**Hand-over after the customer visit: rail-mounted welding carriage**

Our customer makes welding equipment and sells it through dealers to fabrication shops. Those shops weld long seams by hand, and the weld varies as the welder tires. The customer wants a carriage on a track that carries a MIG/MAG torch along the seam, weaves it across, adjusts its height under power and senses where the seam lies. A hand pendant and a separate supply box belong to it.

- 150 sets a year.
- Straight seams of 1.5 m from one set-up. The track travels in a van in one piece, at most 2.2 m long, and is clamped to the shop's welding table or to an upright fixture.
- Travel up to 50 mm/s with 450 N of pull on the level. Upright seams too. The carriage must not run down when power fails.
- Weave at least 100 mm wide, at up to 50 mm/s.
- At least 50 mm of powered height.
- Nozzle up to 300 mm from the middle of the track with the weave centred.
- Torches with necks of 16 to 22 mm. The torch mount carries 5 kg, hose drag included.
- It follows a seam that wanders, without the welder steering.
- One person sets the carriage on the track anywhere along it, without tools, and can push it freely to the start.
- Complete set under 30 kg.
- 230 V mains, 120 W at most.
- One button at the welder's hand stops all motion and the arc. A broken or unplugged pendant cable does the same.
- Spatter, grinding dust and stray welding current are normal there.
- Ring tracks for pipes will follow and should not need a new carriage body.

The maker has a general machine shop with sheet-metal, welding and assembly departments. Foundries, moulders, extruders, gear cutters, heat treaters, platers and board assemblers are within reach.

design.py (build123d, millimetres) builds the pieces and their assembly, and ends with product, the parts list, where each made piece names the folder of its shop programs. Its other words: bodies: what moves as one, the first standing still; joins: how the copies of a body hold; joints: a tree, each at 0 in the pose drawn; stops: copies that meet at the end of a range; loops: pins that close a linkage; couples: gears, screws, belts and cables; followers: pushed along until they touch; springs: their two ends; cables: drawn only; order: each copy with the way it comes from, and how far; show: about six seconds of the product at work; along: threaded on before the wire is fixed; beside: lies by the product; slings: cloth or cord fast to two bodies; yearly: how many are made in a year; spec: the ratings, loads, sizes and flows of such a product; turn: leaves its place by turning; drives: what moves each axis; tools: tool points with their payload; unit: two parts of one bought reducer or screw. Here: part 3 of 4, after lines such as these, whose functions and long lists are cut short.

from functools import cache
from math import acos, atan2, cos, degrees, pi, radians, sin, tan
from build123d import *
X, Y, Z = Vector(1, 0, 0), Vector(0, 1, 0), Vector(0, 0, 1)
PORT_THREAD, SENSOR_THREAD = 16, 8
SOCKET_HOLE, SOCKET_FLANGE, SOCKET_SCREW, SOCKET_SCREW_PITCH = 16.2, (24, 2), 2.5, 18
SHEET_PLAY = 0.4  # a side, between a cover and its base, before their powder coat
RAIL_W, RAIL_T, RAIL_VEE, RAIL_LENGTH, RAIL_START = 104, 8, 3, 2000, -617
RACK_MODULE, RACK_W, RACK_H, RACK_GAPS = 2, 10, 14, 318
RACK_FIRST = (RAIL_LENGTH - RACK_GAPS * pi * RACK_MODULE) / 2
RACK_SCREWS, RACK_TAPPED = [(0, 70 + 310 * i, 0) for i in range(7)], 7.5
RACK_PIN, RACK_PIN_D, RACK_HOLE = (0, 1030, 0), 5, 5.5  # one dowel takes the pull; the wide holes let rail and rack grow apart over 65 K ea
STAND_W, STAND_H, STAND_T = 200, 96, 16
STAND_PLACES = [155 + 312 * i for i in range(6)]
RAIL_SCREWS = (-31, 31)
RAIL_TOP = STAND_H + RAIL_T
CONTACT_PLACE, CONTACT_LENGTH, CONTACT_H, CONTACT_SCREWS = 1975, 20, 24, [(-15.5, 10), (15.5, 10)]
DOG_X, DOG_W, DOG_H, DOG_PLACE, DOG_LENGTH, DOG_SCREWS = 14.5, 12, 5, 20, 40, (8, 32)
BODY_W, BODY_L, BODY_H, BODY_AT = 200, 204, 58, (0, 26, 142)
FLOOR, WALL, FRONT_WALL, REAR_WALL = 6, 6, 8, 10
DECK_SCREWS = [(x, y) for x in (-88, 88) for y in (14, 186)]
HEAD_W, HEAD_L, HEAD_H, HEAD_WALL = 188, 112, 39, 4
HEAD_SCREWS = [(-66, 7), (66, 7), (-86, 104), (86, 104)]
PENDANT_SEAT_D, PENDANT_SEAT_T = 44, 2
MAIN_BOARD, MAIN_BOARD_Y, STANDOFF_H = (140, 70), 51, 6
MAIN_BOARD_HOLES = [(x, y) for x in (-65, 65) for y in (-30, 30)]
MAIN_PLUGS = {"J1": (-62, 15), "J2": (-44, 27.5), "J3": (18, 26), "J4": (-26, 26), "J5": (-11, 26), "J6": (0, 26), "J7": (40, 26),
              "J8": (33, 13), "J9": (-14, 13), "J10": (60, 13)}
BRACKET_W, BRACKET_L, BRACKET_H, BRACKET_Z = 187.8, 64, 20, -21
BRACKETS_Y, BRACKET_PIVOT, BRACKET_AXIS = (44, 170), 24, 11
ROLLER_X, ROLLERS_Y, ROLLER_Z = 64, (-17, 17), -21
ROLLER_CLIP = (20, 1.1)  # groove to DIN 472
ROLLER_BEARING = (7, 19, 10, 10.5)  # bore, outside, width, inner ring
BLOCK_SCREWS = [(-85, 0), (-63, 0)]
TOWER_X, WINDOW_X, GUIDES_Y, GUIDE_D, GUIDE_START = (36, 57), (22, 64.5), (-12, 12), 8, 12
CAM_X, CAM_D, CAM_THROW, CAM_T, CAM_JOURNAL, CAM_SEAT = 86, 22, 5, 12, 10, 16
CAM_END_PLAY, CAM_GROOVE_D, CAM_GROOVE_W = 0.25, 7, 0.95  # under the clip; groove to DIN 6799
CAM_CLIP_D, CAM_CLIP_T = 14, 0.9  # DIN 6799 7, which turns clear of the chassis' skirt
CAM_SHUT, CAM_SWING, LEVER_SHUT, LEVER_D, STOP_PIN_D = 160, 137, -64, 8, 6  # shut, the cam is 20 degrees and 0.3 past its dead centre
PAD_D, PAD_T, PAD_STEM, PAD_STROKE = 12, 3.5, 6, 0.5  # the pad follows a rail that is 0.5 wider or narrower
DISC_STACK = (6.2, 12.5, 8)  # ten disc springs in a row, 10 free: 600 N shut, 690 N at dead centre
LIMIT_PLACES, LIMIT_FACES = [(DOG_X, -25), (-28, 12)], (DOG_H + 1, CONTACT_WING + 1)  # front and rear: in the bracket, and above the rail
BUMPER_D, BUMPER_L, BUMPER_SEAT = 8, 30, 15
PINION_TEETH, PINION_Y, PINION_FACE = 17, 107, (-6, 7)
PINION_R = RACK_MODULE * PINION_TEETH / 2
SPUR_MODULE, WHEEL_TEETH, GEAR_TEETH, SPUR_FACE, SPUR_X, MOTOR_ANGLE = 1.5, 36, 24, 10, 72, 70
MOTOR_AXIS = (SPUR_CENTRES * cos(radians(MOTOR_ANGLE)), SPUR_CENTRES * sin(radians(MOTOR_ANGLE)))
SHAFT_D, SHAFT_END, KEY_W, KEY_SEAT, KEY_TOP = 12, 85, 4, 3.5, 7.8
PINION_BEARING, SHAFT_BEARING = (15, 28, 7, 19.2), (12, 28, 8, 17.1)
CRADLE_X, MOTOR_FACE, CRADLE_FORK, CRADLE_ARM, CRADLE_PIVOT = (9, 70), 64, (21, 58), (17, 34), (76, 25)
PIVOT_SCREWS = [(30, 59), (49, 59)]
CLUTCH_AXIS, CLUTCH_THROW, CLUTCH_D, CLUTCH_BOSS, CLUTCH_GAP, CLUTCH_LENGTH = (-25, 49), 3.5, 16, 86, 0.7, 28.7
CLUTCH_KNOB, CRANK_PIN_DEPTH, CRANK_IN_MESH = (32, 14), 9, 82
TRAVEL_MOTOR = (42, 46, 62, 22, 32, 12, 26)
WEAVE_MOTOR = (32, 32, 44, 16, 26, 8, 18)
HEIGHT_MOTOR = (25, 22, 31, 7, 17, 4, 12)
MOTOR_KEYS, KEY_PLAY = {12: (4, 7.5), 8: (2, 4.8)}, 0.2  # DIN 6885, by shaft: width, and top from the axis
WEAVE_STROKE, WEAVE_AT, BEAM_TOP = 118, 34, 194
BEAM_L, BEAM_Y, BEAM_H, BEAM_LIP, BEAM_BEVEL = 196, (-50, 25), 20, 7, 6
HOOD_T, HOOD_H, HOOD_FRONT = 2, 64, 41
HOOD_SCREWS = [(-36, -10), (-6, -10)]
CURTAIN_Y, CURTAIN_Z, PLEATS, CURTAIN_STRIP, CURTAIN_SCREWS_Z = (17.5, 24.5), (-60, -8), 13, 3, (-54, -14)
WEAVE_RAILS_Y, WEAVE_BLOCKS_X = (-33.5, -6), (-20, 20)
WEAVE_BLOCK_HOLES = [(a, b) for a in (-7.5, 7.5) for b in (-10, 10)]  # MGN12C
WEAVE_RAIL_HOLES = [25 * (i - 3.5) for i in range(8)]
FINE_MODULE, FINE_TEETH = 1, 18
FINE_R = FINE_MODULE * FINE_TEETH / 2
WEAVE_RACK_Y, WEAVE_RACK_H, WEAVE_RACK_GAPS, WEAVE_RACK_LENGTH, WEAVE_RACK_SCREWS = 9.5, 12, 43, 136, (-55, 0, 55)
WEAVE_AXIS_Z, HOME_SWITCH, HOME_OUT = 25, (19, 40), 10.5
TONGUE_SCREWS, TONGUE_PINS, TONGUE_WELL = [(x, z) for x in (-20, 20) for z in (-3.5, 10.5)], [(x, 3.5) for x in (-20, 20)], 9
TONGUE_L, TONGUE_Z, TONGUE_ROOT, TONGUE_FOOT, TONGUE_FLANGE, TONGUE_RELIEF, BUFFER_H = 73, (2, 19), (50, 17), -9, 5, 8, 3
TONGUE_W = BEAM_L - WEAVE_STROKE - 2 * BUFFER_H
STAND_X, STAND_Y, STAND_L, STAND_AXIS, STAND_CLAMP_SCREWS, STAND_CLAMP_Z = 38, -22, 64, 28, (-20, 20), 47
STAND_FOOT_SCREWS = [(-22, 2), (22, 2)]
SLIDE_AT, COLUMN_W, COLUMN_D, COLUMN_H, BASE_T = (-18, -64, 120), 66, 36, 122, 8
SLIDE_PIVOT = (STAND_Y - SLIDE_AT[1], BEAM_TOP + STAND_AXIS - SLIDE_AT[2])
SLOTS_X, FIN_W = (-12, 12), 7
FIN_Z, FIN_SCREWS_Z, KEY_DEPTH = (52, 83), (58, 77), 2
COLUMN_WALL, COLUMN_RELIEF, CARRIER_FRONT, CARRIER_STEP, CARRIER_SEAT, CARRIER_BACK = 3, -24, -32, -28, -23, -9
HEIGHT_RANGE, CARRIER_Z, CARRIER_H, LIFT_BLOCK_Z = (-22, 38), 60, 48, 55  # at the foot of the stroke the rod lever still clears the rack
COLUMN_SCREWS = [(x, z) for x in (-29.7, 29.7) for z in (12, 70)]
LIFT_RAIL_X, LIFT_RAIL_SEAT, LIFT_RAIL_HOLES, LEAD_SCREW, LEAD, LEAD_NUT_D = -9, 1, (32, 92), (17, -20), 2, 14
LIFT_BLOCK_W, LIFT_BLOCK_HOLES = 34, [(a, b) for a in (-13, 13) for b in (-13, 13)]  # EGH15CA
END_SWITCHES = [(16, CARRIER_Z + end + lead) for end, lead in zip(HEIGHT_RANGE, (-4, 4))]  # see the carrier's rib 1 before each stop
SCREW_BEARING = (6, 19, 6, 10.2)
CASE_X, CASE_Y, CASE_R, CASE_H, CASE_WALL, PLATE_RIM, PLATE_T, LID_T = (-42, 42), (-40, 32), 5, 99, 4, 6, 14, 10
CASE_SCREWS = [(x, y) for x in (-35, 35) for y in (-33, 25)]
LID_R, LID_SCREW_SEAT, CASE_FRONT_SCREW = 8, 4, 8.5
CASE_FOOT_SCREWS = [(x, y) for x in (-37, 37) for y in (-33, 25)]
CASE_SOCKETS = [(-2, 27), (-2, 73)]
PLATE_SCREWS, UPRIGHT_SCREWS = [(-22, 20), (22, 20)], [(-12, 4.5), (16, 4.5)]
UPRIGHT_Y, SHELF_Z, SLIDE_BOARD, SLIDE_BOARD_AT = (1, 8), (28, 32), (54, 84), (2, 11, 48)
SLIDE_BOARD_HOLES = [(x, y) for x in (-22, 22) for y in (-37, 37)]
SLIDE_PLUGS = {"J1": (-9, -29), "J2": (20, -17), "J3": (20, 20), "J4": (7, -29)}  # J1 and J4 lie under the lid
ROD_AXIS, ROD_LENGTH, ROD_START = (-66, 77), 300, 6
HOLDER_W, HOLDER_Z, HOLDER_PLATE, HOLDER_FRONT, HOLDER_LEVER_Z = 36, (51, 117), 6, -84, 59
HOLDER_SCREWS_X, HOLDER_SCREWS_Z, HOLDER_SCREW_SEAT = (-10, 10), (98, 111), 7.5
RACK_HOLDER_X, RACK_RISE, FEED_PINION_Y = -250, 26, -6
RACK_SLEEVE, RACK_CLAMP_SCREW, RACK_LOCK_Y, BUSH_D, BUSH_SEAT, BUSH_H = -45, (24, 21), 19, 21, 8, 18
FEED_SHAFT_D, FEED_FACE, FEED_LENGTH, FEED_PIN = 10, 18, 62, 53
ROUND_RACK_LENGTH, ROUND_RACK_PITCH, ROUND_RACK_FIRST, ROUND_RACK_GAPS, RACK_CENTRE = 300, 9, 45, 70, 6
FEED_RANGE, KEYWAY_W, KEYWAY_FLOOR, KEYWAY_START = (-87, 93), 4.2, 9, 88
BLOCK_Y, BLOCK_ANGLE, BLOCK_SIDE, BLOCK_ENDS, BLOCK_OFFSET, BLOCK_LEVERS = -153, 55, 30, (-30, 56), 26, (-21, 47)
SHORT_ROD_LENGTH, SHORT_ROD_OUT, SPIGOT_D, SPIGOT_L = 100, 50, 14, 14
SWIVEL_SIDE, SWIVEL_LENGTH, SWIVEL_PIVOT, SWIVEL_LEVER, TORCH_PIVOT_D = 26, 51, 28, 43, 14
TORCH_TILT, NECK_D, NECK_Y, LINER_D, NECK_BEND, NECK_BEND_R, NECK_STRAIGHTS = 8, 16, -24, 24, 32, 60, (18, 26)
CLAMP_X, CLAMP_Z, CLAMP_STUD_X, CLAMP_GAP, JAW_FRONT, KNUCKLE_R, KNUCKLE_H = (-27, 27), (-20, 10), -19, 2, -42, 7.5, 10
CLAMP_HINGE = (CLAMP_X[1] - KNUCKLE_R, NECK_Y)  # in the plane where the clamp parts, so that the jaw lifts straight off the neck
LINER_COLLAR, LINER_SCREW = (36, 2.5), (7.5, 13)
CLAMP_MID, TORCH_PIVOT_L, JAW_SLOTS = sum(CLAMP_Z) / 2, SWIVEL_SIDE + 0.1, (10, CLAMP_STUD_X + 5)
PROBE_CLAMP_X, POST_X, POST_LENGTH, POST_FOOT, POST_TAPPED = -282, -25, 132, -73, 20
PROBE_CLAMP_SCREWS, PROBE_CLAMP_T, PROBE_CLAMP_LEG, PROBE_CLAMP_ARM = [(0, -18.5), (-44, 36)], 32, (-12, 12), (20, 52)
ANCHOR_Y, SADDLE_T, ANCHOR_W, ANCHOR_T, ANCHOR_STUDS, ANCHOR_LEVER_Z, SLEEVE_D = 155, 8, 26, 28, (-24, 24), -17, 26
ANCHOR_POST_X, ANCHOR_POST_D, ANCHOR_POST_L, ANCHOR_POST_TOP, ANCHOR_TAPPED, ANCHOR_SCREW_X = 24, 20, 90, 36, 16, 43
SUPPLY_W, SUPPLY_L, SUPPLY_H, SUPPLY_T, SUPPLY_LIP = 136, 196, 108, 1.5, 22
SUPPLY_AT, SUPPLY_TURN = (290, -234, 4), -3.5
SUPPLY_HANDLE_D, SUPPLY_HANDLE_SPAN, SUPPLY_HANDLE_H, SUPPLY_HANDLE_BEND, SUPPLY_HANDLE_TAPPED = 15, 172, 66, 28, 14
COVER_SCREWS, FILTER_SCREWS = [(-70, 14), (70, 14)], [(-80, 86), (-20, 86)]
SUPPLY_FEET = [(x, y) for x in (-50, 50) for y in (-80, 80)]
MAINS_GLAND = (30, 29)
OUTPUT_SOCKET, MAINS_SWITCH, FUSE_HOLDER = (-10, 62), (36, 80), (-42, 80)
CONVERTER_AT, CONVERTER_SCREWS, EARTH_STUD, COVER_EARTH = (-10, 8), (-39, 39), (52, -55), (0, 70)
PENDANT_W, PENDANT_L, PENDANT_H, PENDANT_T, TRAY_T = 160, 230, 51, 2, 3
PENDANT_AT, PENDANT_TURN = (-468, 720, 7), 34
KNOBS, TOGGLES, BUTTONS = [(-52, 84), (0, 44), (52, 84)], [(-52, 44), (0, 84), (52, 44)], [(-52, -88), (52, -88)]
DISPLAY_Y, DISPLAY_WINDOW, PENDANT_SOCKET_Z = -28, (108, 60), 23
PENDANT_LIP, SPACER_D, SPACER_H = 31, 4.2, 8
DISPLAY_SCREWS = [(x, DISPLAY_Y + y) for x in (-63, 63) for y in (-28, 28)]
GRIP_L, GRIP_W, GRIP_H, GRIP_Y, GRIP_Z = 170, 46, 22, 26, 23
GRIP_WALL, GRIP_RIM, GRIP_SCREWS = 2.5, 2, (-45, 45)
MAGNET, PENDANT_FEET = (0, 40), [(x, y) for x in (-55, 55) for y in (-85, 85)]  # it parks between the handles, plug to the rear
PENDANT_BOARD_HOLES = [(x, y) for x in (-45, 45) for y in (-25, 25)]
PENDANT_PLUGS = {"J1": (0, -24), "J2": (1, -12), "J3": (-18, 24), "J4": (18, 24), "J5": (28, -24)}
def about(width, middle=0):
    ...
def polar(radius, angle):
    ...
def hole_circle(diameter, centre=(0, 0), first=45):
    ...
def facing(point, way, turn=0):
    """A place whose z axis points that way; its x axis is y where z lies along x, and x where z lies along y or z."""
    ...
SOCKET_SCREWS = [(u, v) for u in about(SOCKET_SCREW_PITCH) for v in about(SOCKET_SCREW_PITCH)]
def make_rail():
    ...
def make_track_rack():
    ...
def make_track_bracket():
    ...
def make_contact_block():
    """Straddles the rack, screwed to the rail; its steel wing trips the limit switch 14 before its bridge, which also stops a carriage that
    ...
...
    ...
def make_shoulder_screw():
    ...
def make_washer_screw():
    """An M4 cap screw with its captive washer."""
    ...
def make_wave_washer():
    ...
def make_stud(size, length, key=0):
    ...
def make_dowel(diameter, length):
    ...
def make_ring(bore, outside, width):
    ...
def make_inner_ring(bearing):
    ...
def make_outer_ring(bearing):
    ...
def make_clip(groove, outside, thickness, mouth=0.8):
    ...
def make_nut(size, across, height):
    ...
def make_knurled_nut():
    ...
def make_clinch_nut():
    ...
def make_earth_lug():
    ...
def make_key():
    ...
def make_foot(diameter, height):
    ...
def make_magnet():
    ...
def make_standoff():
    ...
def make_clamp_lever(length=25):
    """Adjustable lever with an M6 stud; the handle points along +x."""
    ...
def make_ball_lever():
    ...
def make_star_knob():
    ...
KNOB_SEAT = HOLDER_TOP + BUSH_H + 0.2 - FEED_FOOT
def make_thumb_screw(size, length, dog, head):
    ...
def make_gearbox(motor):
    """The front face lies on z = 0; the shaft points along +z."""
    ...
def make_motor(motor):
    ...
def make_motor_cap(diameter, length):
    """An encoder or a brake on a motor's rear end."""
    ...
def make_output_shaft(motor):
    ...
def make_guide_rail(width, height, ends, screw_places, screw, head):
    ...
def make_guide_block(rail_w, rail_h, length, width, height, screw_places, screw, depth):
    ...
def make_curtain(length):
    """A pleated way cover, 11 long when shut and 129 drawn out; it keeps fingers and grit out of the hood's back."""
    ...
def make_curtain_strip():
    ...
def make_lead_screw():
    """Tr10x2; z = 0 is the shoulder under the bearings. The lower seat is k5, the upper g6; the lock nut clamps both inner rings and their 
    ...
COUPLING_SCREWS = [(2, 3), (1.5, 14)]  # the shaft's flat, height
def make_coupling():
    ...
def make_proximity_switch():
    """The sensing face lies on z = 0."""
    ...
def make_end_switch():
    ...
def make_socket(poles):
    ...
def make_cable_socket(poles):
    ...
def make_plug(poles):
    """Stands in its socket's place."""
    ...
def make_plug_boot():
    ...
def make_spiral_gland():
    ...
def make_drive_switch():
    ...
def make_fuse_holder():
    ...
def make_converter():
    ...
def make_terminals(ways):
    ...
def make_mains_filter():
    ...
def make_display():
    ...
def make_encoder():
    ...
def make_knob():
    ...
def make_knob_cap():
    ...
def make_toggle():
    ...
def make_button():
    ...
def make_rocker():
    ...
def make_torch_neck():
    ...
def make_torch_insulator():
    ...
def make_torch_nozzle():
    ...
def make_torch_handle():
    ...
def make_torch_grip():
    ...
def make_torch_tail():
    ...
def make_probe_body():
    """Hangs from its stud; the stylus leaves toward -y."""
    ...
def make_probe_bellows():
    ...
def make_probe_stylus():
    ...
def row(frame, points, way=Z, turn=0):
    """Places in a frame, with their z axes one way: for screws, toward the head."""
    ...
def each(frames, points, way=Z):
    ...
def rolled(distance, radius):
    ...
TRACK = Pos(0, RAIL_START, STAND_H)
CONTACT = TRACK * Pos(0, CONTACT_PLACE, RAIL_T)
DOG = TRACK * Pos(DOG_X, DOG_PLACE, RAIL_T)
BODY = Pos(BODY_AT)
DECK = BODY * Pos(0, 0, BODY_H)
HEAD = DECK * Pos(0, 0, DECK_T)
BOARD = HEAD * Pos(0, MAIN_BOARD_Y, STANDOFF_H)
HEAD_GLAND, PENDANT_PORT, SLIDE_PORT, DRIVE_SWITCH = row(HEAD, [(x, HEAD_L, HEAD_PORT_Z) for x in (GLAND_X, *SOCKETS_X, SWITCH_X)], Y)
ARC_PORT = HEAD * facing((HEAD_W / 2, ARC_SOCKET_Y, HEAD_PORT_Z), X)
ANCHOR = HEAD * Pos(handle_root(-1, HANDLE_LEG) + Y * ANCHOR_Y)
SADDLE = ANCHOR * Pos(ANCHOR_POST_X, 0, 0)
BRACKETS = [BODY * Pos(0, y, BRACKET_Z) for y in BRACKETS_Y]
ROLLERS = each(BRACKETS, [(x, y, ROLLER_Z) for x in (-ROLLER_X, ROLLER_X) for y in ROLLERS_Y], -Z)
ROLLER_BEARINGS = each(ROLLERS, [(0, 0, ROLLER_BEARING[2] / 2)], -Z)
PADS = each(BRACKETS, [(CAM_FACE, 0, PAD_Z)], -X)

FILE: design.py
LIMITS = row(BODY, [(x, y, RAIL_TOP + face - BODY_AT[2]) for (x, y), face in zip(LIMITS_AT, LIMIT_FACES)])

DRIVE = BODY * Pos(0, PINION_Y, PINION_Z)
PINION_TURN = -90 - rolled((DRIVE.position.Y - RAIL_START - RACK_FIRST - pi * RACK_MODULE / 2) % (pi * RACK_MODULE), PINION_R)
GEAR_TURN = (MOTOR_ANGLE + (MOTOR_ANGLE - PINION_TURN) * WHEEL_TEETH / GEAR_TEETH + 180 / GEAR_TEETH) % (360 / GEAR_TEETH) + 90
SHAFT = DRIVE * facing((0, 0, 0), X, PINION_TURN)
TRAVEL = DRIVE * facing((MOTOR_FACE, *MOTOR_AXIS), X)
MOTOR_GEAR_AT = TRAVEL * Location((0, 0, SPUR_X - MOTOR_FACE), (0, 0, GEAR_TURN))
CLUTCH = DRIVE * facing((BODY_W / 2 + CLUTCH_GAP, *CLUTCH_AXIS), -X, CRANK_IN_MESH)
BRAKE_L, ENCODER_L, WEAVE_BRAKE_L, SMALL_ENCODER_L = 18, 11, 14, 9

BEAM = Pos(WEAVE_AT, 0, BEAM_TOP)
WEAVE = BODY * facing((0, 0, WEAVE_AXIS_Z), -Y)
WEAVE_TURN = 90 - rolled(WEAVE_AT % (pi * FINE_MODULE), FINE_R)
WEAVE_PINION_AT = WEAVE * Location((0, 0, WEAVE_MOTOR[6]), (0, 0, WEAVE_TURN)) * Rot(180, 0, 0)
WEAVE_RAILS = row(BEAM, [(0, y, -BEAM_H) for y in WEAVE_RAILS_Y], -Z)
CURTAIN_MID = (BEAM_L - TONGUE_ROOT[0]) / 2 - CURTAIN_STRIP  # its length in the middle of the stroke
HOME = BODY * facing((HOME_SWITCH[0], -HOME_OUT, HOME_SWITCH[1]), Y)
PIVOT_STAND = BEAM * Pos(STAND_X, STAND_Y, 0)

SLIDE = Pos(SLIDE_AT)
LIFT_RAIL = SLIDE * facing((LIFT_RAIL_X, LIFT_RAIL_SEAT, 0), -Y, 90)
PLATE = SLIDE * Pos(0, 0, COLUMN_H)
SCREW = PLATE * Pos(*LEAD_SCREW)
COUPLING = SCREW * Pos(0, 0, 22)
UPRIGHT = PLATE * Pos(0, 0, PLATE_T)
LIFT = UPRIGHT * facing((*LEAD_SCREW, SHELF_Z[1]), -Z)
LIFT_BOARD = UPRIGHT * facing(SLIDE_BOARD_AT, Y)
CASE = PLATE * Pos(0, 0, PLATE_RIM)
PROBE_PORT, LINK_PORT = row(CASE, [(CASE_X[0], y, z) for y, z in CASE_SOCKETS], -X)

ROD = SLIDE * Pos(0, *ROD_AXIS)
HOLDER = ROD * Pos(RACK_HOLDER_X, 0, 0)
ROUND_RACK = HOLDER * facing((0, ROUND_RACK_END, RACK_RISE), Y)
FEED_TURN = 180 - rolled((ROUND_RACK_END + ROUND_RACK_FIRST + pi * FINE_MODULE / 2 - FEED_PINION_Y) % (pi * FINE_MODULE), FINE_R)
FEED = HOLDER * Location((*FEED_PINION, FEED_FOOT), (0, 0, FEED_TURN))
BLOCK = HOLDER * Location((0, BLOCK_Y, RACK_RISE), (0, BLOCK_ANGLE, 0))
SWIVEL = BLOCK * Pos(BLOCK_OFFSET, 0, -SHORT_ROD_OUT)
CLAMP = SWIVEL * Location((0, -SWIVEL_SIDE / 2, -SWIVEL_PIVOT), (0, -BLOCK_ANGLE - TORCH_TILT, 0))
TORCH = CLAMP * Location((0, NECK_Y, CLAMP_MID), (0, 0, 12))
PROBE_CLAMP = ROD * Pos(PROBE_CLAMP_X, 0, 0)
PROBE = PROBE_CLAMP * Pos(POST_X, 0, POST_FOOT)

SUPPLY = Location(SUPPLY_AT, (0, 0, SUPPLY_TURN))
SUPPLY_TOP = SUPPLY * Pos(0, 0, SUPPLY_H)
INLET = SUPPLY * facing((MAINS_GLAND[0], -SUPPLY_L / 2, MAINS_GLAND[1]), -Y)
OUTLET, ROCKER, FUSE = row(SUPPLY, [(x, SUPPLY_L / 2, z) for x, z in (OUTPUT_SOCKET, MAINS_SWITCH, FUSE_HOLDER)], Y)
FILTER = SUPPLY * facing((-SUPPLY_INSIDE / 2, (FILTER_SCREWS[0][0] + FILTER_SCREWS[1][0]) / 2, FILTER_SCREWS[0][1]), X)
CONVERTER = SUPPLY * Pos(*CONVERTER_AT, SUPPLY_T)
TERMINALS = CONVERTER * Pos(-10, -73, 6)
COVER_FIXINGS = [place for side in (-1, 1) for place in row(SUPPLY, [(side * SUPPLY_W / 2, y, z) for y, z in COVER_SCREWS], X * side)]
EARTHS = [SUPPLY * facing(EARTH_STUD, Z), SUPPLY * facing((SUPPLY_W / 2, *COVER_EARTH), -X)]
LUGS = [stud * facing((0, 0, SUPPLY_T + 3.7 + 0.8 * i), Z, turn) for stud, turns in zip(EARTHS, ((-90, -125, 90), (180, 0))) for i, turn in enumerate(turns)]

PENDANT = Location(PENDANT_AT, (0, 0, PENDANT_TURN))
PANEL = PENDANT * Pos(0, 0, PENDANT_H)
UNDER_PANEL = PENDANT * Pos(0, 0, PANEL_UNDERSIDE)
SPACERS = row(PENDANT, PENDANT_BOARD_HOLES) + row(PANEL, DISPLAY_SCREWS, -Z)
PENDANT_SOCKET = PENDANT * facing(PENDANT_SOCKET_AT, -Y)
GRIPS = [PENDANT * facing((side * PENDANT_W / 2, GRIP_Y, GRIP_Z), X * side, turn) for side, turn in ((-1, 180), (1, 0))]  # both with the gate mark down
# Each circuit has its own number of poles, so that no plug fits another's socket
PORTS = {"Pendant": (7, [PENDANT_PORT, PENDANT_SOCKET]), "Slide": (5, [SLIDE_PORT, LINK_PORT]), "Probe": (4, [PROBE_PORT]), "Supply": (3, [OUTLET]), "Arc": (2, [ARC_PORT])}
LEAD_JOINT = facing((475, 460, 11.5), (-0.6, 0.8, 0))  # the head's lead meets the power cable on the table


def behind(ports, walls):
    return [port * facing((0, 0, -wall), -Z) for port, wall in zip(ports, walls)]


def motor_end(frame, motor, further=0):
    return frame * Pos(0, 0, -motor[1] - motor[2] - further)


def motor_screws(frame, motor, grip, first=45):
    return row(frame, [(x, y, grip) for x, y in hole_circle(motor[4], first=first)])


def set_screw_place(frame, gear, length):
    _, _, face, _, hub_length, bore, _ = gear
    return frame * facing((MOTOR_KEYS[bore][1] + length, 0, face + hub_length / 2), X)


def placed(piece, places):
    return [place * piece for place in places]


def sockets(circuit):
    poles, ports = PORTS[circuit]
    return placed(make_socket(poles), ports)


def plugs(circuit, *more):
    poles, ports = PORTS[circuit]
    return placed(make_plug(poles), [*ports, *more])


def boots(circuit, *more):
    return placed(make_plug_boot(), [*PORTS[circuit][1], *more])


if __name__ == "__main__":
    assembly = Compound(children=[
        TRACK * make_rail(),  # Rail-1
        TRACK * Pos(0, 0, RAIL_T) * make_track_rack(),  # Track rack-1
        *placed(make_washer_screw(), row(TRACK, RACK_SCREWS, -Z)),  # Track rack screw
        TRACK * Pos(RACK_PIN) * make_dowel(RACK_PIN_D, 14),  # Track rack pin-1
        *placed(make_track_bracket(), row(TRACK, [(0, y, -STAND_H) for y in STAND_PLACES])),  # Track bracket
        *placed(make_sunk_screw(6, 20), row(TRACK, [(x, y, RAIL_T) for y in STAND_PLACES for x in RAIL_SCREWS])),  # Rail screw
        CONTACT * make_contact_block(),  # Contact block-1
        *placed(make_cap_screw(6, 30), row(CONTACT, [(x, y, CONTACT_H) for x, y in CONTACT_SCREWS])),  # Contact block screw
        DOG * make_end_dog(),  # End dog-1
        *placed(make_sunk_screw(4, 12), row(DOG, [(0, y, DOG_H) for y in DOG_SCREWS])),  # End dog screw

        BODY * make_chassis(),  # Chassis-1
        DECK * make_deck(),  # Deck-1
        *placed(make_sunk_screw(4, 16), row(HEAD, DECK_SCREWS)),  # Deck screw
        HEAD * make_connector_head(),  # Connector head-1
        *placed(make_cap_screw(4, 40), row(HEAD, [(x, y, HEAD_H - 6) for x, y in HEAD_SCREWS])),  # Head screw
        *placed(make_handle(), [HEAD * facing(handle_root(side), handle_way(side)) for side in (-1, 1)]),  # Handle
        *placed(make_cap_screw(5, 35), row(HEAD, [p + Y * 5 for p in HANDLE_SCREWS], -Y)),  # Handle screw
        BOARD * make_carriage_board(),  # Carriage board-1
        *placed(make_standoff(), row(BOARD, [(x, y, -STANDOFF_H) for x, y in MAIN_BOARD_HOLES])),  # Standoff
        *placed(make_button_screw(3, 6), row(BOARD, [(x, y, BOARD_T) for x, y in MAIN_BOARD_HOLES])),  # Carriage board screw
        DRIVE_SWITCH * make_drive_switch(),  # Drive switch-1
        HEAD * Pos(0, HEAD_L / 2, HEAD_H - PENDANT_SEAT_T) * make_pendant_seat(),  # Pendant seat-1
        *placed(make_spiral_gland(), [HEAD_GLAND, INLET]),  # Spiral gland
        *placed(make_nut(16, 22, 5), behind([HEAD_GLAND, INLET], [HEAD_WALL, SUPPLY_T])),  # Gland nut
        *sockets("Pendant"),  # Pendant socket
        *plugs("Pendant"),  # Pendant plug
        *boots("Pendant"),  # Pendant plug boot
        *sockets("Slide"),  # Slide socket
        *plugs("Slide"),  # Slide plug
        *boots("Slide"),  # Slide plug boot
        *sockets("Probe"),  # Probe socket
        *plugs("Probe"),  # Probe plug
        *boots("Probe"),  # Probe plug boot
        *sockets("Supply"),  # Supply socket
        *plugs("Supply", LEAD_JOINT),  # Supply plug
        *boots("Supply", LEAD_JOINT),  # Supply plug boot
        *sockets("Arc"),  # Arc socket
        *plugs("Arc"),  # Arc plug
        *boots("Arc"),  # Arc plug boot
        LEAD_JOINT * make_cable_socket(PORTS["Supply"][0]),  # Cable socket-1

        LEAD_JOINT * facing((0, 0, 12), -Z) * make_plug_boot(),  # Cable socket boot-1
        *placed(make_button_screw(SOCKET_SCREW, 6), each([port for _, ports in PORTS.values() for port in ports], [(u, v, SOCKET_FLANGE[1]) for u, v in SOCKET_SCREWS])),  # Socket screw
        DRIVE_SWITCH * facing((0, 0, -HEAD_WALL), -Z) * make_nut(16, 19, 3),  # Drive switch nut-1

        BRACKETS[0] * make_front_bracket(),  # Front roller bracket-1
        BRACKETS[1] * make_rear_bracket(),  # Rear roller bracket-1
        *placed(make_shoulder_screw(), [BODY * facing((side * BODY_W / 2, y, PIVOTS_Z), X * side) for side in (-1, 1) for y in BRACKET_PIVOTS_Y]),  # Bracket pivot screw
        *placed(make_button_screw(4, 12), row(BODY, [(-BODY_W / 2, y, PIVOTS_Z) for y in BRACKET_LOCKS_Y], -X)),  # Bracket lock screw
        *placed(make_fixed_block(), BRACKETS),  # Fixed roller block
        *placed(make_sunk_screw(6, 30), each(BRACKETS, [(x, y, BRACKET_H) for x, y in BLOCK_SCREWS])),  # Roller block screw
        *placed(make_sliding_block(), BRACKETS),  # Sliding roller block
        *placed(make_pressure_pad(), PADS),  # Pressure pad
        *placed(make_ring(*DISC_STACK), each(PADS, [(0, 0, PAD_T)])),  # Disc spring stack
        *placed(make_clip(5, 11, 0.7), each(PADS, [(0, 0, PAD_CLIP)])),  # Pad clip
        *placed(make_dowel(GUIDE_D, 70), each(BRACKETS, [(GUIDE_START + 2, y, BRACKET_AXIS) for y in GUIDES_Y], X)),  # Guide pin
        *placed(make_opening_spring(), each(BRACKETS, [(WINDOW_X[0], y, BRACKET_AXIS) for y in GUIDES_Y], X)),  # Opening spring
        *placed(make_closing_cam(), [bracket * cam_place() for bracket in BRACKETS]),  # Closing cam
        *placed(make_clip(CAM_GROOVE_D, CAM_CLIP_D, CAM_CLIP_T), [bracket * Location((CAM_X, 0, CAM_CLIP), (0, 0, 180)) for bracket in BRACKETS]),  # Cam clip
        *placed(make_ball_lever(), each([bracket * lever_place() for bracket in BRACKETS], [(CAM_D / 2 - 1, 0, 0)], X)),  # Closing lever
        *placed(make_dowel(STOP_PIN_D, 14), each(BRACKETS, [p - Z * 8 for p in STOP_PINS])),  # Lever stop pin
        *placed(make_roller(), ROLLERS),  # Roller
        *placed(make_outer_ring(ROLLER_BEARING), ROLLER_BEARINGS),  # Roller bearing outer
        *placed(make_inner_ring(ROLLER_BEARING), ROLLER_BEARINGS),  # Roller bearing inner
        *placed(make_clip(15.6, ROLLER_CLIP[0], 1, 0.3), each(ROLLERS, [(0, 0, ROLLER_BEARING[2] / 2)])),  # Roller circlip
        *placed(make_roller_pin(), ROLLER_BEARINGS),  # Roller pin
        *placed(make_sunk_screw(4, 16), each(BRACKETS, [(x, y, z) for x, z in ((-ROLLER_X, 0), (ROLLER_X, -BLOCK_PLAY)) for y in ROLLERS_Y])),  # Roller pin screw
        *placed(make_proximity_switch(), LIMITS),  # Limit switch
        *placed(make_nut(SENSOR_THREAD, 13, 4), [*row(BODY, [(x, y, BRACKET_Z - 4) for x, y in LIMITS_AT]), HOME * Pos(0, 0, HOME_OUT + FRONT_WALL)]),  # Switch lock nut
        BRACKETS[0] * Pos(DOG_X, 0, BUMPER_SEAT - BUMPER_L) * make_dowel(BUMPER_D, BUMPER_L),  # Bumper pin-1

        DRIVE * make_cradle(),  # Cradle-1
        DRIVE * make_pivot_block(),  # Pivot block-1
        DRIVE * facing((CRADLE_X[0] + 0.5, *CRADLE_PIVOT), X) * make_dowel(8, 60),  # Cradle pin-1
        *placed(make_sunk_screw(6, 20), row(DRIVE, [(x, y, -PINION_Z) for x, y in PIVOT_SCREWS], -Z)),  # Pivot block screw
        SHAFT * make_pinion_shaft(),  # Pinion shaft-1
        SHAFT * Pos(0, 0, SHAFT_SEATS[0][1]) * make_outer_ring(PINION_BEARING),  # Pinion bearing outer-1
        SHAFT * Pos(0, 0, SHAFT_SEATS[0][1]) * make_inner_ring(PINION_BEARING),  # Pinion bearing inner-1
        SHAFT * Pos(0, 0, SHAFT_SEATS[1][1]) * make_outer_ring(SHAFT_BEARING),  # Shaft bearing outer-1
        SHAFT * Pos(0, 0, SHAFT_SEATS[1][1]) * make_inner_ring(SHAFT_BEARING),  # Shaft bearing inner-1
        SHAFT * Pos(0, 0, CRADLE_X[1]) * make_ring(12.1, 17, 1),  # Wheel shim-1
        SHAFT * Pos(KEY_SEAT, 0, SPUR_X) * make_key(),  # Wheel key-1
        SHAFT * Pos(0, 0, SPUR_X) * make_spur_wheel(),  # Spur wheel-1
        SHAFT * Location((0, 0, SPUR_X + SPUR_FACE + 0.02), (0, 0, 180)) * make_clip(10, 20, 1.2),  # Wheel clip-1
        TRAVEL * make_gearbox(TRAVEL_MOTOR),  # Travel gearbox-1
        TRAVEL * make_motor(TRAVEL_MOTOR),  # Travel motor-1
        motor_end(TRAVEL, TRAVEL_MOTOR) * make_motor_cap(38, BRAKE_L),  # Travel brake-1
        motor_end(TRAVEL, TRAVEL_MOTOR, BRAKE_L) * make_motor_cap(30, ENCODER_L),  # Travel encoder-1
        TRAVEL * Rot(0, 0, GEAR_TURN) * make_output_shaft(TRAVEL_MOTOR),  # Travel output shaft-1
        *placed(make_sunk_screw(3, 12), motor_screws(TRAVEL, TRAVEL_MOTOR, CRADLE_X[1] - MOTOR_FACE)),  # Travel motor screw
        MOTOR_GEAR_AT * make_motor_gear(),  # Motor gear-1
        set_screw_place(MOTOR_GEAR_AT, MOTOR_GEAR, 5) * make_stud(4, 5, 2),  # Gear set screw-1
        CLUTCH * make_clutch_knob(),  # Clutch knob-1
        CLUTCH * Pos(CLUTCH_THROW, 0, CLUTCH_LENGTH - CRANK_PIN_DEPTH) * make_dowel(6, 20),  # Crank pin-1
        CLUTCH * Pos(0, 0, CLUTCH_GAP / 2) * make_wave_washer(),  # Clutch wave washer-1
        CLUTCH * Pos(0, 0, CLUTCH_GAP + BODY_W / 2 - CLUTCH_BOSS) * make_clip(12, 23, 1.3),  # Clutch clip-1

        WEAVE * Rot(0, 0, 45) * make_gearbox(WEAVE_MOTOR),  # Weave gearbox-1
        WEAVE * make_motor(WEAVE_MOTOR),  # Weave motor-1
        motor_end(WEAVE, WEAVE_MOTOR) * make_motor_cap(28, WEAVE_BRAKE_L),  # Weave brake-1
        motor_end(WEAVE, WEAVE_MOTOR, WEAVE_BRAKE_L) * make_motor_cap(22, SMALL_ENCODER_L),  # Weave encoder-1
        WEAVE * Rot(0, 0, WEAVE_TURN) * make_output_shaft(WEAVE_MOTOR),  # Weave output shaft-1
        *placed(make_button_screw(3, 10), motor_screws(WEAVE, WEAVE_MOTOR, TONGUE_FLANGE, 0)),  # Weave motor screw
        WEAVE_PINION_AT * make_weave_pinion(),  # Weave pinion-1
        set_screw_place(WEAVE_PINION_AT, WEAVE_PINION, 3) * make_stud(3, 3, 1.5),  # Pinion set screw-1
        HOME * make_proximity_switch(),  # Home switch-1
        BODY * make_tongue(),  # Tongue-1
        *placed(make_dowel(4, 10), row(BODY, [(x, -5, z) for x, z in TONGUE_PINS], Y)),  # Tongue pin
        *placed(make_cap_screw(5, 25), row(BODY, [(x, -TONGUE_ROOT[1], z) for x, z in TONGUE_SCREWS], -Y)),  # Tongue screw
        *placed(make_foot(10, BUFFER_H), [BODY * facing((side * TONGUE_W / 2, -TONGUE_L / 2, sum(TONGUE_Z) / 2), X * -side) for side in (-1, 1)]),  # Buffer
        *placed(make_guide_rail(12, 8, about(BEAM_L - 1), WEAVE_RAIL_HOLES, 3, 4.5), WEAVE_RAILS),  # Weave guide rail
        *placed(make_cap_screw(3, 8), each(WEAVE_RAILS, [(x, 0, 3.5) for x in WEAVE_RAIL_HOLES])),  # Weave rail screw
        *placed(make_guide_block(12, 8, 34.7, 27, 13, WEAVE_BLOCK_HOLES, 3, 4), each(WEAVE_RAILS, [(x - WEAVE_AT, 0, 0) for x in WEAVE_BLOCKS_X])),  # Weave guide block
        *placed(make_cap_screw(3, 20), row(BODY, [(x, y, TONGUE_Z[0]) for x, y in WEAVE_BLOCK_SCREWS], -Z)),  # Weave block screw
        BEAM * make_weave_beam(),  # Weave beam-1
        BEAM * facing((0, WEAVE_RACK_Y, -BEAM_LIP), -Z) * make_weave_rack(),  # Weave rack-1
        *placed(make_sunk_screw(4, 12), row(BEAM, [(x, WEAVE_RACK_Y, 0) for x in WEAVE_RACK_SCREWS])),  # Weave rack screw
        BEAM * Pos(0, 0, -HOOD_H) * make_weave_hood(),  # Weave hood-1
        *placed(make_button_screw(4, 10), [BEAM * facing((side * (BEAM_L / 2 + HOOD_T), y, z), X * side) for side in (-1, 1) for y, z in HOOD_SCREWS]),  # Hood screw
        BEAM * Pos(CURTAIN_STRIP - BEAM_L / 2, 0, 0) * make_curtain(CURTAIN_MID - WEAVE_AT),  # Left way cover-1
        BEAM * Pos(TONGUE_ROOT[0] / 2 - WEAVE_AT, 0, 0) * make_curtain(CURTAIN_MID + WEAVE_AT),  # Right way cover-1
        *placed(make_curtain_strip(), row(BEAM, [(x, 0, 0) for x in about(BEAM_L - CURTAIN_STRIP)])),  # Way cover strip
        *placed(make_button_screw(3, 5), [BEAM * facing((side * (BEAM_L / 2 + HOOD_T), y, z), X * side) for side in (-1, 1) for y, z in CURTAIN_SCREWS]),  # Way cover screw
        PIVOT_STAND * make_pivot_stand(),  # Pivot stand-1
        *placed(make_cap_screw(6, 20), row(PIVOT_STAND, [(x, y, -10) for x, y in STAND_FOOT_SCREWS], -Z)),  # Stand foot screw
        *placed(make_cap_screw(6, 30), row(PIVOT_STAND, [(x, -14, STAND_CLAMP_Z) for x in STAND_CLAMP_SCREWS], -Y)),  # Stand clamp screw

        SLIDE * make_slide_base(),  # Slide base-1
        SLIDE * facing((-COLUMN_W / 2, *SLIDE_PIVOT), X) * make_pivot_rod(),  # Pivot rod-1
        SLIDE * Pos(0, SLIDE_PIVOT[0], SLIDE_PIVOT[1] - 18) * make_dowel(6, 36),  # Pivot rod pin-1
        LIFT_RAIL * make_guide_rail(15, 12.5, (2.5, COLUMN_H - 0.5), LIFT_RAIL_HOLES, 4, 5.3),  # Height guide rail-1
        *placed(make_cap_screw(4, 14), row(LIFT_RAIL, [(z, 0, 7.2) for z in LIFT_RAIL_HOLES])),  # Height rail screw
        LIFT_RAIL * Pos(LIFT_BLOCK_Z, 0, 0) * make_guide_block(15, 12.5, 56.8, LIFT_BLOCK_W, 24, LIFT_BLOCK_HOLES, 4, 6),  # Height guide block-1
        SLIDE * make_carrier(),  # Carrier-1
        *placed(make_cap_screw(4, 10), row(SLIDE, [(x, CARRIER_STEP, z) for x, z in CARRIER_SCREWS], -Y)),  # Carrier screw
        SLIDE * Pos(*LEAD_SCREW, CARRIER_Z - CARRIER_H / 2 + 1) * make_ring(10.1, LEAD_NUT_D + 0.04, 24),  # Lead nut-1
        SCREW * make_lead_screw(),  # Lead screw-1
        *placed(make_outer_ring(SCREW_BEARING), [SCREW, SCREW * Pos(0, 0, PLATE_T - SCREW_BEARING[2])]),  # Screw bearing outer
        *placed(make_inner_ring(SCREW_BEARING), [SCREW, SCREW * Pos(0, 0, PLATE_T - SCREW_BEARING[2])]),  # Screw bearing inner
        SCREW * Pos(0, 0, SCREW_BEARING[2]) * make_ring(6.1, 10, PLATE_T - 2 * SCREW_BEARING[2]),  # Screw spacer-1
        SCREW * Pos(0, 0, PLATE_T) * make_ring(6.1, 10, 1),  # Screw shim-1
        SCREW * Pos(0, 0, PLATE_T + 1) * make_nut(6, 10, 3),  # Screw lock nut-1
        COUPLING * make_coupling(),  # Coupling-1
        *placed(make_stud(3, 5, 1.5), row(COUPLING, [(flat + 5, 0, z) for flat, z in COUPLING_SCREWS], X)),  # Coupling set screw
        *placed(make_end_switch(), row(SLIDE, [(x, 0, z) for x, z in END_SWITCHES], -Y)),  # End switch
        *placed(make_sunk_screw(3, 10), row(SLIDE, [(x, -4, z) for x, z in END_SWITCHES], -Y)),  # End switch screw
        SLIDE * make_slide_column(),  # Slide column-1
        *placed(make_cap_screw(3, 14), row(SLIDE, [(x, BASE_T, z) for x, z in COLUMN_SCREWS], Y)),  # Column screw
        PLATE * make_head_plate(),  # Head plate-1
        *placed(make_cap_screw(5, 20), row(UPRIGHT, [(x, y, -6) for x, y in PLATE_SCREWS])),  # Head plate screw
        UPRIGHT * make_motor_bracket(),  # Motor bracket-1
        *placed(make_sunk_screw(4, 20), row(PLATE, UPRIGHT_SCREWS, -Z)),  # Motor bracket screw
        LIFT * make_gearbox(HEIGHT_MOTOR),  # Height gearbox-1
        LIFT * make_motor(HEIGHT_MOTOR),  # Height motor-1
        motor_end(LIFT, HEIGHT_MOTOR) * make_motor_cap(22, SMALL_ENCODER_L),  # Height encoder-1
        LIFT * make_output_shaft(HEIGHT_MOTOR),  # Height output shaft-1
        *placed(make_button_screw(3, 8), motor_screws(LIFT, HEIGHT_MOTOR, 4)),  # Height motor screw
        LIFT_BOARD * make_slide_board(),  # Slide board-1
        *placed(make_button_screw(3, 8), row(LIFT_BOARD, [(x, y, BOARD_T) for x, y in SLIDE_BOARD_HOLES])),  # Slide board screw
        CASE * make_slide_case(),  # Slide case-1
        *placed(make_sunk_screw(3, 12), row(PLATE, CASE_FOOT_SCREWS, -Z)),  # Case screw
        CASE * facing((0, CASE_Y[0], CASE_FRONT_SCREW), -Y) * make_sunk_screw(3, 8),  # Case front screw-1
        CASE * Pos(0, 0, CASE_H) * make_slide_lid(),  # Slide lid-1
        *placed(make_cap_screw(3, 12), row(CASE, [(x, y, CASE_H + LID_T - LID_SCREW_SEAT) for x, y in CASE_SCREWS])),  # Lid screw

        SLIDE * make_carrier_plate(),  # Carrier plate-1
        *placed(make_sunk_screw(4, 16), row(SLIDE, [(x, HOLDER_BACK, z) for x in SLOTS_X for z in FIN_SCREWS_Z], -Y)),  # Carrier plate screw
        SLIDE * make_rod_holder(),  # Rod holder-1
        *placed(make_cap_screw(4, 12), row(SLIDE, [(x, HOLDER_BACK - HOLDER_PLATE, HOLDER_SCREWS_Z[1]) for x in HOLDER_SCREWS_X], -Y)),  # Short holder screw
        *placed(make_cap_screw(4, 35), row(SLIDE, [(x, HOLDER_FRONT + HOLDER_SCREW_SEAT, HOLDER_SCREWS_Z[0]) for x in HOLDER_SCREWS_X], -Y)),  # Long holder screw
        SLIDE * facing((0, HOLDER_FRONT, HOLDER_LEVER_Z), -Y, -50) * make_clamp_lever(32),  # Rod lever-1
        ROD * facing((ROD_START, 0, 0), -X) * make_rod(),  # Rod-1
        HOLDER * make_rack_holder(),  # Rack holder-1
        HOLDER * Pos(*RACK_CLAMP_SCREW, HOLDER_TOP - 18) * make_cap_screw(8, 40),  # Rack holder screw-1
        ROUND_RACK * make_round_rack(),  # Round rack-1
        ROUND_RACK * Pos(0, 0, STOP_RING) * make_clip(21, 27, 1.2, 0.2),  # Stop ring-1
        HOLDER * Pos(0, RACK_LOCK_Y, RACK_RISE + KEYWAY_FLOOR + 12) * make_thumb_screw(6, 12, 4, 18),  # Rack lock screw-1
        FEED * make_feed_pinion(),  # Feed pinion-1
        HOLDER * Pos(*FEED_PINION, HOLDER_TOP) * make_feed_bush(),  # Feed bush-1
        FEED * Pos(0, 0, KNOB_SEAT) * make_star_knob(),  # Star knob-1
        FEED * facing((-9, 0, FEED_PIN), X) * make_dowel(3, 18),  # Star knob pin-1
        BLOCK * make_clamping_block(),  # Clamping block-1
        BLOCK * facing((BLOCK_LEVERS[0], 0, -BLOCK_SIDE / 2), -Z, 30) * make_clamp_lever(),  # Clamp lever-1
        BLOCK * facing((BLOCK_LEVERS[1], BLOCK_SIDE / 2, 0), Y, 70) * make_clamp_lever(),  # Clamp lever-2
        SWIVEL * make_short_rod(),  # Short rod-1
        SWIVEL * make_swivel_head(),  # Swivel head-1
        SWIVEL * facing((0, -12, -SPIGOT_L / 2), Y) * make_dowel(4, 24),  # Swivel head pin-1
        SWIVEL * facing((-SWIVEL_SIDE / 2, 0, -SWIVEL_LEVER), -X, -70) * make_clamp_lever(),  # Clamp lever-3
        CLAMP * make_torch_clamp(),  # Torch clamp-1
        CLAMP * make_torch_jaw(),  # Torch jaw-1
        CLAMP * Pos(*CLAMP_HINGE, CLAMP_Z[0]) * make_dowel(4, 30),  # Jaw pin-1
        CLAMP * facing((CLAMP_STUD_X, JAW_FRONT - 24, CLAMP_MID), -Y) * make_stud(6, 60),  # Clamp stud-1
        CLAMP * facing((CLAMP_STUD_X, JAW_FRONT, CLAMP_MID), -Y) * make_clamp_knob(),  # Clamp knob-1
        *placed(make_torch_liner(), [CLAMP * seat for seat in LINER_SEATS]),  # Torch liner
        *placed(make_button_screw(3, 8), each([CLAMP * seat for seat in LINER_SEATS], [(*LINER_SCREW, -LINER_COLLAR[1])], -Z)),  # Liner screw
        CLAMP * facing((0, TORCH_PIVOT_L, 0), Y) * make_ring(6.4, 18, 1.6),  # Torch pivot washer-1
        CLAMP * facing((0, TORCH_PIVOT_L + 1.6, 0), Y) * make_button_screw(6, 12),  # Torch pivot screw-1
        TORCH * make_torch_neck(),  # Torch neck-1
        TORCH * make_torch_insulator(),  # Torch insulator-1
        TORCH * make_torch_nozzle(),  # Torch nozzle-1
        TORCH * make_torch_handle(),  # Torch handle-1
        TORCH * make_torch_grip(),  # Torch grip-1
        TORCH * make_torch_tail(),  # Torch tail-1
        PROBE_CLAMP * make_probe_clamp(),  # Probe clamp-1
        *placed(make_cap_screw(6, 25), row(PROBE_CLAMP, [(x, 6 - PROBE_CLAMP_T / 2, z) for x, z in PROBE_CLAMP_SCREWS], -Y)),  # Probe clamp screw
        PROBE * make_probe_post(),  # Probe post-1
        PROBE * make_probe_body(),  # Probe body-1
        PROBE * make_probe_bellows(),  # Probe bellows-1
        PROBE * make_probe_stylus(),  # Probe stylus-1

        ANCHOR * make_anchor_clamp(),  # Anchor clamp-1
        ANCHOR * facing((-ANCHOR_W / 2, 0, ANCHOR_LEVER_Z), -X, 110) * make_clamp_lever(),  # Clamp lever-4
        ANCHOR * facing((ANCHOR_SCREW_X, ANCHOR_T / 2 - 6, 0), Y) * make_cap_screw(6, 20),  # Anchor clamp screw-1
        SADDLE * facing((0, 0, ANCHOR_POST_TOP), -Z) * make_anchor_post(),  # Anchor post-1
        SADDLE * Pos(0, 0, SADDLE_TOP) * make_anchor_saddle(),  # Anchor saddle-1
        SADDLE * Pos(0, 0, SADDLE_TOP) * make_sunk_screw(6, 20),  # Anchor screw-1
        *placed(make_stud(5, 48), row(SADDLE, [(0, y, SADDLE_TOP + 40) for y in ANCHOR_STUDS])),  # Anchor stud
        SADDLE * facing((-20, 0, HOSE_Z), X) * make_ring(20.4, SLEEVE_D, 40),  # Hose sleeve-1
        SADDLE * Pos(0, 0, HOSE_Z) * make_anchor_jaw(),  # Anchor jaw-1
        *placed(make_knurled_nut(), row(SADDLE, [(0, y, HOSE_Z + 10) for y in ANCHOR_STUDS])),  # Anchor nut

        SUPPLY * make_supply_base(),  # Supply base-1
        SUPPLY_TOP * make_supply_cover(),  # Supply cover-1
        *placed(make_clinch_nut(), each(COVER_FIXINGS, [(0, 0, -2 * SUPPLY_T - SHEET_PLAY)], -Z)),  # Clinch nut
        *placed(make_button_screw(4, 8), COVER_FIXINGS),  # Supply cover screw
        SUPPLY_TOP * Pos(0, -SUPPLY_HANDLE_SPAN / 2, 0) * make_supply_handle(),  # Supply handle-1
        *placed(make_button_screw(6, 12), row(SUPPLY_TOP, [(0, y, -SUPPLY_T) for y in about(SUPPLY_HANDLE_SPAN)], -Z)),  # Supply handle screw
        *placed(make_foot(16, SUPPLY_AT[2]), row(SUPPLY, SUPPLY_FEET)),  # Supply foot
        CONVERTER * make_converter(),  # Converter-1
        TERMINALS * make_terminals(7),  # Converter terminals-1
        *placed(make_button_screw(3, 6), row(CONVERTER, [(0, y, -SUPPLY_T) for y in CONVERTER_SCREWS], -Z)),  # Converter screw
        FILTER * make_mains_filter(),  # Mains filter-1
        *placed(make_terminals(3), [FILTER * facing((side * 24, 0, 15), X * side) for side in (-1, 1)]),  # Filter terminals
        *placed(make_button_screw(4, 8), row(SUPPLY, [(-SUPPLY_W / 2, y, z) for y, z in FILTER_SCREWS], -X)),  # Filter screw
        ROCKER * make_rocker(),  # Mains switch-1
        FUSE * make_fuse_holder(),  # Fuse holder-1
        FUSE * facing((0, 0, -SUPPLY_T), -Z) * make_nut(12, 15, 3),  # Fuse holder nut-1
        *placed(make_button_screw(4, 12), each(EARTHS, [(0, 0, 0)], -Z)),  # Earth stud
        *placed(make_ring(4.3, 8, 0.5), each(EARTHS, [(0, 0, SUPPLY_T)])),  # Earth lock washer
        *placed(make_earth_lug(), LUGS),  # Earth lug
        *placed(make_nut(4, 7, 3.2), each(EARTHS, [(0, 0, SUPPLY_T + 0.5)]) + each(LUGS[2::2], [(0, 0, 0.8)])),  # Earth nut

        PENDANT * make_pendant_tray(),  # Pendant tray-1

        PANEL * make_pendant_panel(),  # Pendant panel-1
        *placed(make_pendant_grip(), GRIPS),  # Pendant grip
        *placed(make_clinch_nut(), each(GRIPS, [(x, 0, -PENDANT_T - SHEET_PLAY - TRAY_T) for x in GRIP_SCREWS], -Z)),  # Grip nut
        *placed(make_button_screw(4, 10), each(GRIPS, [(x, 0, GRIP_WALL) for x in GRIP_SCREWS])),  # Grip screw
        PENDANT * facing(MAGNET, -Z) * make_magnet(),  # Pendant magnet-1
        PENDANT * Pos(*MAGNET, TRAY_T) * make_button_screw(5, 8),  # Magnet screw-1
        *placed(make_foot(20, PENDANT_AT[2]), row(PENDANT, PENDANT_FEET)),  # Pendant foot
        *placed(make_ring(3, SPACER_D, SPACER_H), SPACERS),  # Clinch spacer
        *placed(make_button_screw(3, 6), each(SPACERS, [(0, 0, SPACER_H + BOARD_T)])),  # Spacer screw
        PENDANT * Pos(0, 0, SPACER_H) * make_pendant_board(),  # Pendant board-1
        PENDANT * Pos(0, DISPLAY_Y, DISPLAY_Z) * make_display(),  # Display-1
        *placed(make_encoder(), row(UNDER_PANEL, KNOBS)),  # Dial encoder
        *placed(make_nut(7, 10, 2), row(PANEL, KNOBS + BUTTONS)),  # Panel nut
        *placed(make_knob(), row(PANEL, [(x, y, 1) for x, y in KNOBS])),  # Dial knob
        *placed(make_knob_cap(), row(PANEL, [(x, y, 1) for x, y in KNOBS])),  # Dial cap
        *placed(make_toggle(), row(UNDER_PANEL, TOGGLES)),  # Toggle switch
        *placed(make_nut(6, 8, 1.6), row(PANEL, TOGGLES)),  # Toggle nut
        *placed(make_button(), row(UNDER_PANEL, BUTTONS)),  # Push button
    ])


# ---------------------------------------------------------------- product

def made(name, material="aluminium 6061-T6", finish="black anodised", **more):
    return {name: {"folder": name.lower().replace(" ", "_"), "material": material, "finish": finish, **more}}


def standard(size, *names, finish="blackened steel"):
    return {name: {"bought": size, "finish": finish} for name in names}


def unit(name, sold_as, grams, finish="steel", material="steel", *threads, **more):
    return {name: {"bought": sold_as, "finish": finish, "material": material, "grams": grams, "threads": list(threads), **more}}


def thread(male, d, pitch, start, end, x=0, y=0):
    return {"male": male, "d": d, "pitch": pitch, "from": [x, y, start], "to": [x, y, end]}


def tapped(d, pitch, start, end, places):
    return [thread(False, d, pitch, start, end, x, y) for x, y in places]


def gearmotor(axis, sold_as, motor, grams):
    return {**unit(f"{axis} gearbox", sold_as, grams[0], "steel", "steel", *tapped(3, 0.5, 0, -7, hole_circle(motor[4]))),
            **unit(f"{axis} motor", sold_as, grams[1], "zinc steel"),
            **unit(f"{axis} encoder", sold_as, grams[2], "black plastic", "PA6"),
            **unit(f"{axis} output shaft", sold_as, grams[3])}


def connectors(circuit, poles):
    sold_as = f"round cable plug, {poles} poles, keyed, 7 A, with boot"
    return {**unit(f"{circuit} socket", f"round socket with square flange, {poles} poles, keyed, 7 A", 22, "chrome", "brass", thread(True, 18, 1, SOCKET_FLANGE[1], 11)),
            **unit(f"{circuit} plug", sold_as, 35, "chrome", "brass", thread(False, 18, 1, 4, 11)),
            **unit(f"{circuit} plug boot", sold_as, 5, "black rubber", "rubber")}


def copies(name, last, first=1):
    return [f"{name}-{i}" for i in range(first, last + 1)]


def ones(*names):
    return [f"{name}-1" for name in names]


def spot(frame, x=0, y=0, z=0):
    return (frame * Pos(x, y, z)).position


def axis_of(frame, way=Z):
    return spot(frame, *way) - frame.position


def joint(name, kind, on, moves, frame, way=Z, **more):
    return {"name": name, "type": kind, "on": on, "moves": moves, "at": frame.position, "axis": axis_of(frame, way), **more}


def put(names, way=None, travel=60, **more):
    step = {"put": [names] if isinstance(names, str) else names, **more}
    return step if way is None else {**step, "from": way, "travel": travel}


def group(name, *steps):
    return {"group": name, "steps": list(steps)}


def cable(diameter, *runs, finish="black rubber"):
    """Each run is a body and its points; the cable passes a point along the line between that point's neighbours."""
    stops = [(body, Vector(point)) for body, *points in runs for point in points]
    legs = [b[1] - a[1] for a, b in zip(stops, stops[1:])]
    ways = [(a + b).normalized() for a, b in zip([legs[0], *legs], [*legs, legs[-1]])]
    return {"d": diameter, "finish": finish, "through": [[body, point, way] for (body, point), way in zip(stops, ways)]}


def out_of(frame, *distances):
    return [spot(frame, z=distance) for distance in distances]


def within(frame, *points):
    return [spot(frame, *point) for point in points]


def through_deck(reference):
    """From a plug on the carriage board over its rear edge and down the deck's cable way."""
    x, y = MAIN_PLUGS[reference]
    return within(BOARD, (x, y, BOARD_T), (x, y, 13), (x, y + 3, 20), (x, y + 9, 23), (x, y + 15, 20), (x, y + 18, 13), (x, y + 18, -12))


def to_port(reference, port, aside):
    """From a plug on the carriage board to the back of a socket or switch, in a loop that lets the head be lifted 100 while it is plugged."""
    x, y = MAIN_PLUGS[reference]
    loop = within(BOARD, (x, y, BOARD_T), (x, y, 11), (x, y - 12, 22), (x, -22, 22), (x + aside / 2, -33, 22), (x + aside, -22, 22), (x + aside, 10, 22))
    return [*loop, spot(port, z=-26) + Z * 6, *out_of(port, -13, -10)]


def slide_lead(reference, *points):
    """From a plug at the slide board's side round the motor bracket."""
    x, y = SLIDE_PLUGS[reference]
    return cable(3, ("oscillator", *within(LIFT_BOARD, (x, y, 4), (x + 6, y, 4), (x + 13, y, -3)), *points))


def socket_lead(reference, port, height, *loop):
    """From a plug under the slide's lid round the board's edge, and in a loop beside the motor to its socket."""
    x, y = SLIDE_PLUGS[reference]
    return cable(3, ("oscillator", *within(LIFT_BOARD, (x, y, 4), (x, y - 6, 4), (x - 9, y - 15, height), (-29, y - 15, height - 1), (-35, y - 14, -6)), *within(CASE, *loop), spot(port, z=-10)))


def pendant_lead(reference, *points):
    return cable(3, ("track", *within(PENDANT, (*PENDANT_PLUGS[reference], SPACER_H + BOARD_T), (*PENDANT_PLUGS[reference], 17), *points)))


def core(colour, *points):
    """A single wire in the supply box."""
    return cable(2.5, ("track", *within(SUPPLY, *points)), finish=f"{colour} plastic")


def lug_tip(i):
    return spot(SUPPLY.inverse() * LUGS[i], 12, 0, 0.4)


TRAVEL_UNIT = "DC planetary gear motor 42 mm, 24 V 50 W, 3000 rpm, 66:1, 6 N m, with keyed 12 mm shaft in two ball bearings for 360 N, spring-applied brake and 100-pulse encoder"
WEAVE_UNIT = "DC planetary gear motor 32 mm, 24 V 20 W, 3000 rpm, 51:1, 1.6 N m, with keyed 8 mm shaft in two ball bearings for 200 N, spring-applied brake and 100-pulse encoder"
HEIGHT_UNIT = "DC planetary gear motor 25 mm, 24 V 8 W, 4800 rpm, 19:1, 0.22 N m, with encoder"
TORCH_UNIT, PROBE_UNIT = "MIG/MAG torch 250 A, 16 mm neck", "two-axis touch probe for seam tracking, 24 V, two outputs of 0 to 10 V"
LEAD_UNIT, ROLLER_UNIT = "lead screw Tr10x2 with machined end and bronze nut", "double-row ball bearing 30/7-2RS, 7 x 19 x 10"
WEAVE_GUIDE, HEIGHT_GUIDE = "12 mm miniature linear guide, 195 long, two blocks MGN12C with wipers", "15 mm linear guide, 119 long, block EGH15CA"
CABLE_SOCKET_UNIT, DIAL_UNIT = "round cable socket, 3 poles, keyed, 7 A, with boot", "push-on knob 25 mm with cap"
CURTAIN_UNIT = "flat pleated way cover of coated glass fabric, 52 x 7, 11 to 129 long"
CONVERTER_UNIT, FILTER_UNIT = "enclosed power supply 230 V to 24 V 6.5 A, 150 W", "mains filter 250 V 3 A, with earth terminal"
ORANGE, BLACK = "#e2400f paint", "#1c1c1e paint"
ENDS = ("front", "rear")
ROLLER_BRACKETS = ones("Front roller bracket", "Rear roller bracket")
JAW_TRAVEL = polar(CAM_THROW, CAM_SHUT + CAM_SWING)[0] - polar(CAM_THROW, CAM_SHUT)[0]
TRAVEL_END = CONTACT.position.Y - BRACKETS[1].position.Y - BRACKET_L / 2
TRAVEL_START = DOG.position.Y + DOG_LENGTH + BUMPER_D / 2 - BRACKETS[0].position.Y
WEAVE_RANGE = about(WEAVE_STROKE, -WEAVE_AT)
TORCH_PARTS = ones("Torch neck", "Torch insulator", "Torch nozzle", "Torch handle", "Torch grip", "Torch tail")
PROBE_PARTS = ones("Probe body", "Probe bellows", "Probe stylus")
WAY_COVERS = ones("Left way cover", "Right way cover")


def roller_block(i):
    """The block that carries roller i, and its body."""
    end, sliding = (i - 1) // 4, (i - 1) % 4 > 1
    return (f"Sliding roller block-{end + 1}", f"{ENDS[end]} jaw") if sliding else (f"Fixed roller block-{end + 1}", "carriage")


def roller_axles(*numbers):
    return [f"{name}-{i}" for i in numbers for name in ("Roller bearing inner", "Roller pin", "Roller pin screw")]


SOCKET_ORDER = [(circuit, n) for circuit, (_, ports) in PORTS.items() for n in range(1, len(ports) + 1)]


def plug(circuit, n=1):
    return [f"{circuit} plug-{n}", f"{circuit} plug boot-{n}"]


def flange_screws(circuit, n=1):
    before = 4 * SOCKET_ORDER.index((circuit, n))
    return copies("Socket screw", before + 4, before + 1)


def connection(circuit, n=1):
    return [f"{circuit} socket-{n}", *flange_screws(circuit, n), *plug(circuit, n)]


def socket_steps(circuit, n=1):
    outward = axis_of(PORTS[circuit][1][n - 1])
    return [put(f"{circuit} socket-{n}", outward, 15), put(flange_screws(circuit, n), outward, 10)]


def roller_steps(i):
    return [group(f"roller {i}", put(f"Roller-{i}"), put([f"Roller bearing outer-{i}", f"Roller bearing inner-{i}"], -Z, 20), put(f"Roller circlip-{i}", -Z, 10), put(f"Roller pin-{i}", -Z, 30)),
            put(f"@roller {i}", -Z, 30), put(f"Roller pin screw-{i}", Z, 40)]


def earth_steps(n, *lugs):
    inward, stack = axis_of(EARTHS[n - 1]), [f"Earth lock washer-{n}", f"Earth nut-{n}", *(f"Earth lug-{i}" for i in lugs), f"Earth nut-{n + 2}"]
    return [put(f"Earth stud-{n}", -inward, 20), *(put(copy, inward, 20) for copy in stack)]


def bracket_steps(n):
    """Builds roller bracket n aside."""
    end, pair = ENDS[n - 1], (2 * n, 2 * n - 1)
    return group(f"{end} bracket",
                 put(ROLLER_BRACKETS[n - 1]),
                 put(copies("Lever stop pin", *pair) + ["Bumper pin-1"] * (end == "front"), -Z, 20),
                 put(f"Limit switch-{n}", Z, 40),
                 put(f"Switch lock nut-{n}", -Z, 10),
                 group(f"{end} fixed block", put(f"Fixed roller block-{n}"), *roller_steps(4 * n - 3), *roller_steps(4 * n - 2)),
                 put(f"@{end} fixed block", -Z, 30),
                 put(copies("Roller block screw", *pair), Z, 40),
                 group(f"{end} sliding block", put(f"Sliding roller block-{n}"), put(f"Disc spring stack-{n}", X, 20), put(f"Pressure pad-{n}", X, 45), put(f"Pad clip-{n}", axis_of(PADS[n - 1], -X), 35),
                       *roller_steps(4 * n - 1), *roller_steps(4 * n)),
                 put(f"Closing cam-{n}", -Z, 40),
                 put(f"Cam clip-{n}", X, 30),
                 put(f"@{end} sliding block", -Z, 40),
                 put(copies("Opening spring", *pair), Z, 30),
                 put(copies("Guide pin", *pair), X, 90),
                 put(f"Closing lever-{n}", axis_of(lever_place(), X), 30))


product = {
    "name": "Rail-guided welding carriage",
    "yearly": 150,
    "pieces": {
        **made("Rail", "aluminium 6063-T6", "aluminium"),
        **made("Track rack", "steel C45", "steel"),
        **made("Weave rack", "steel C45", "blackened steel"),
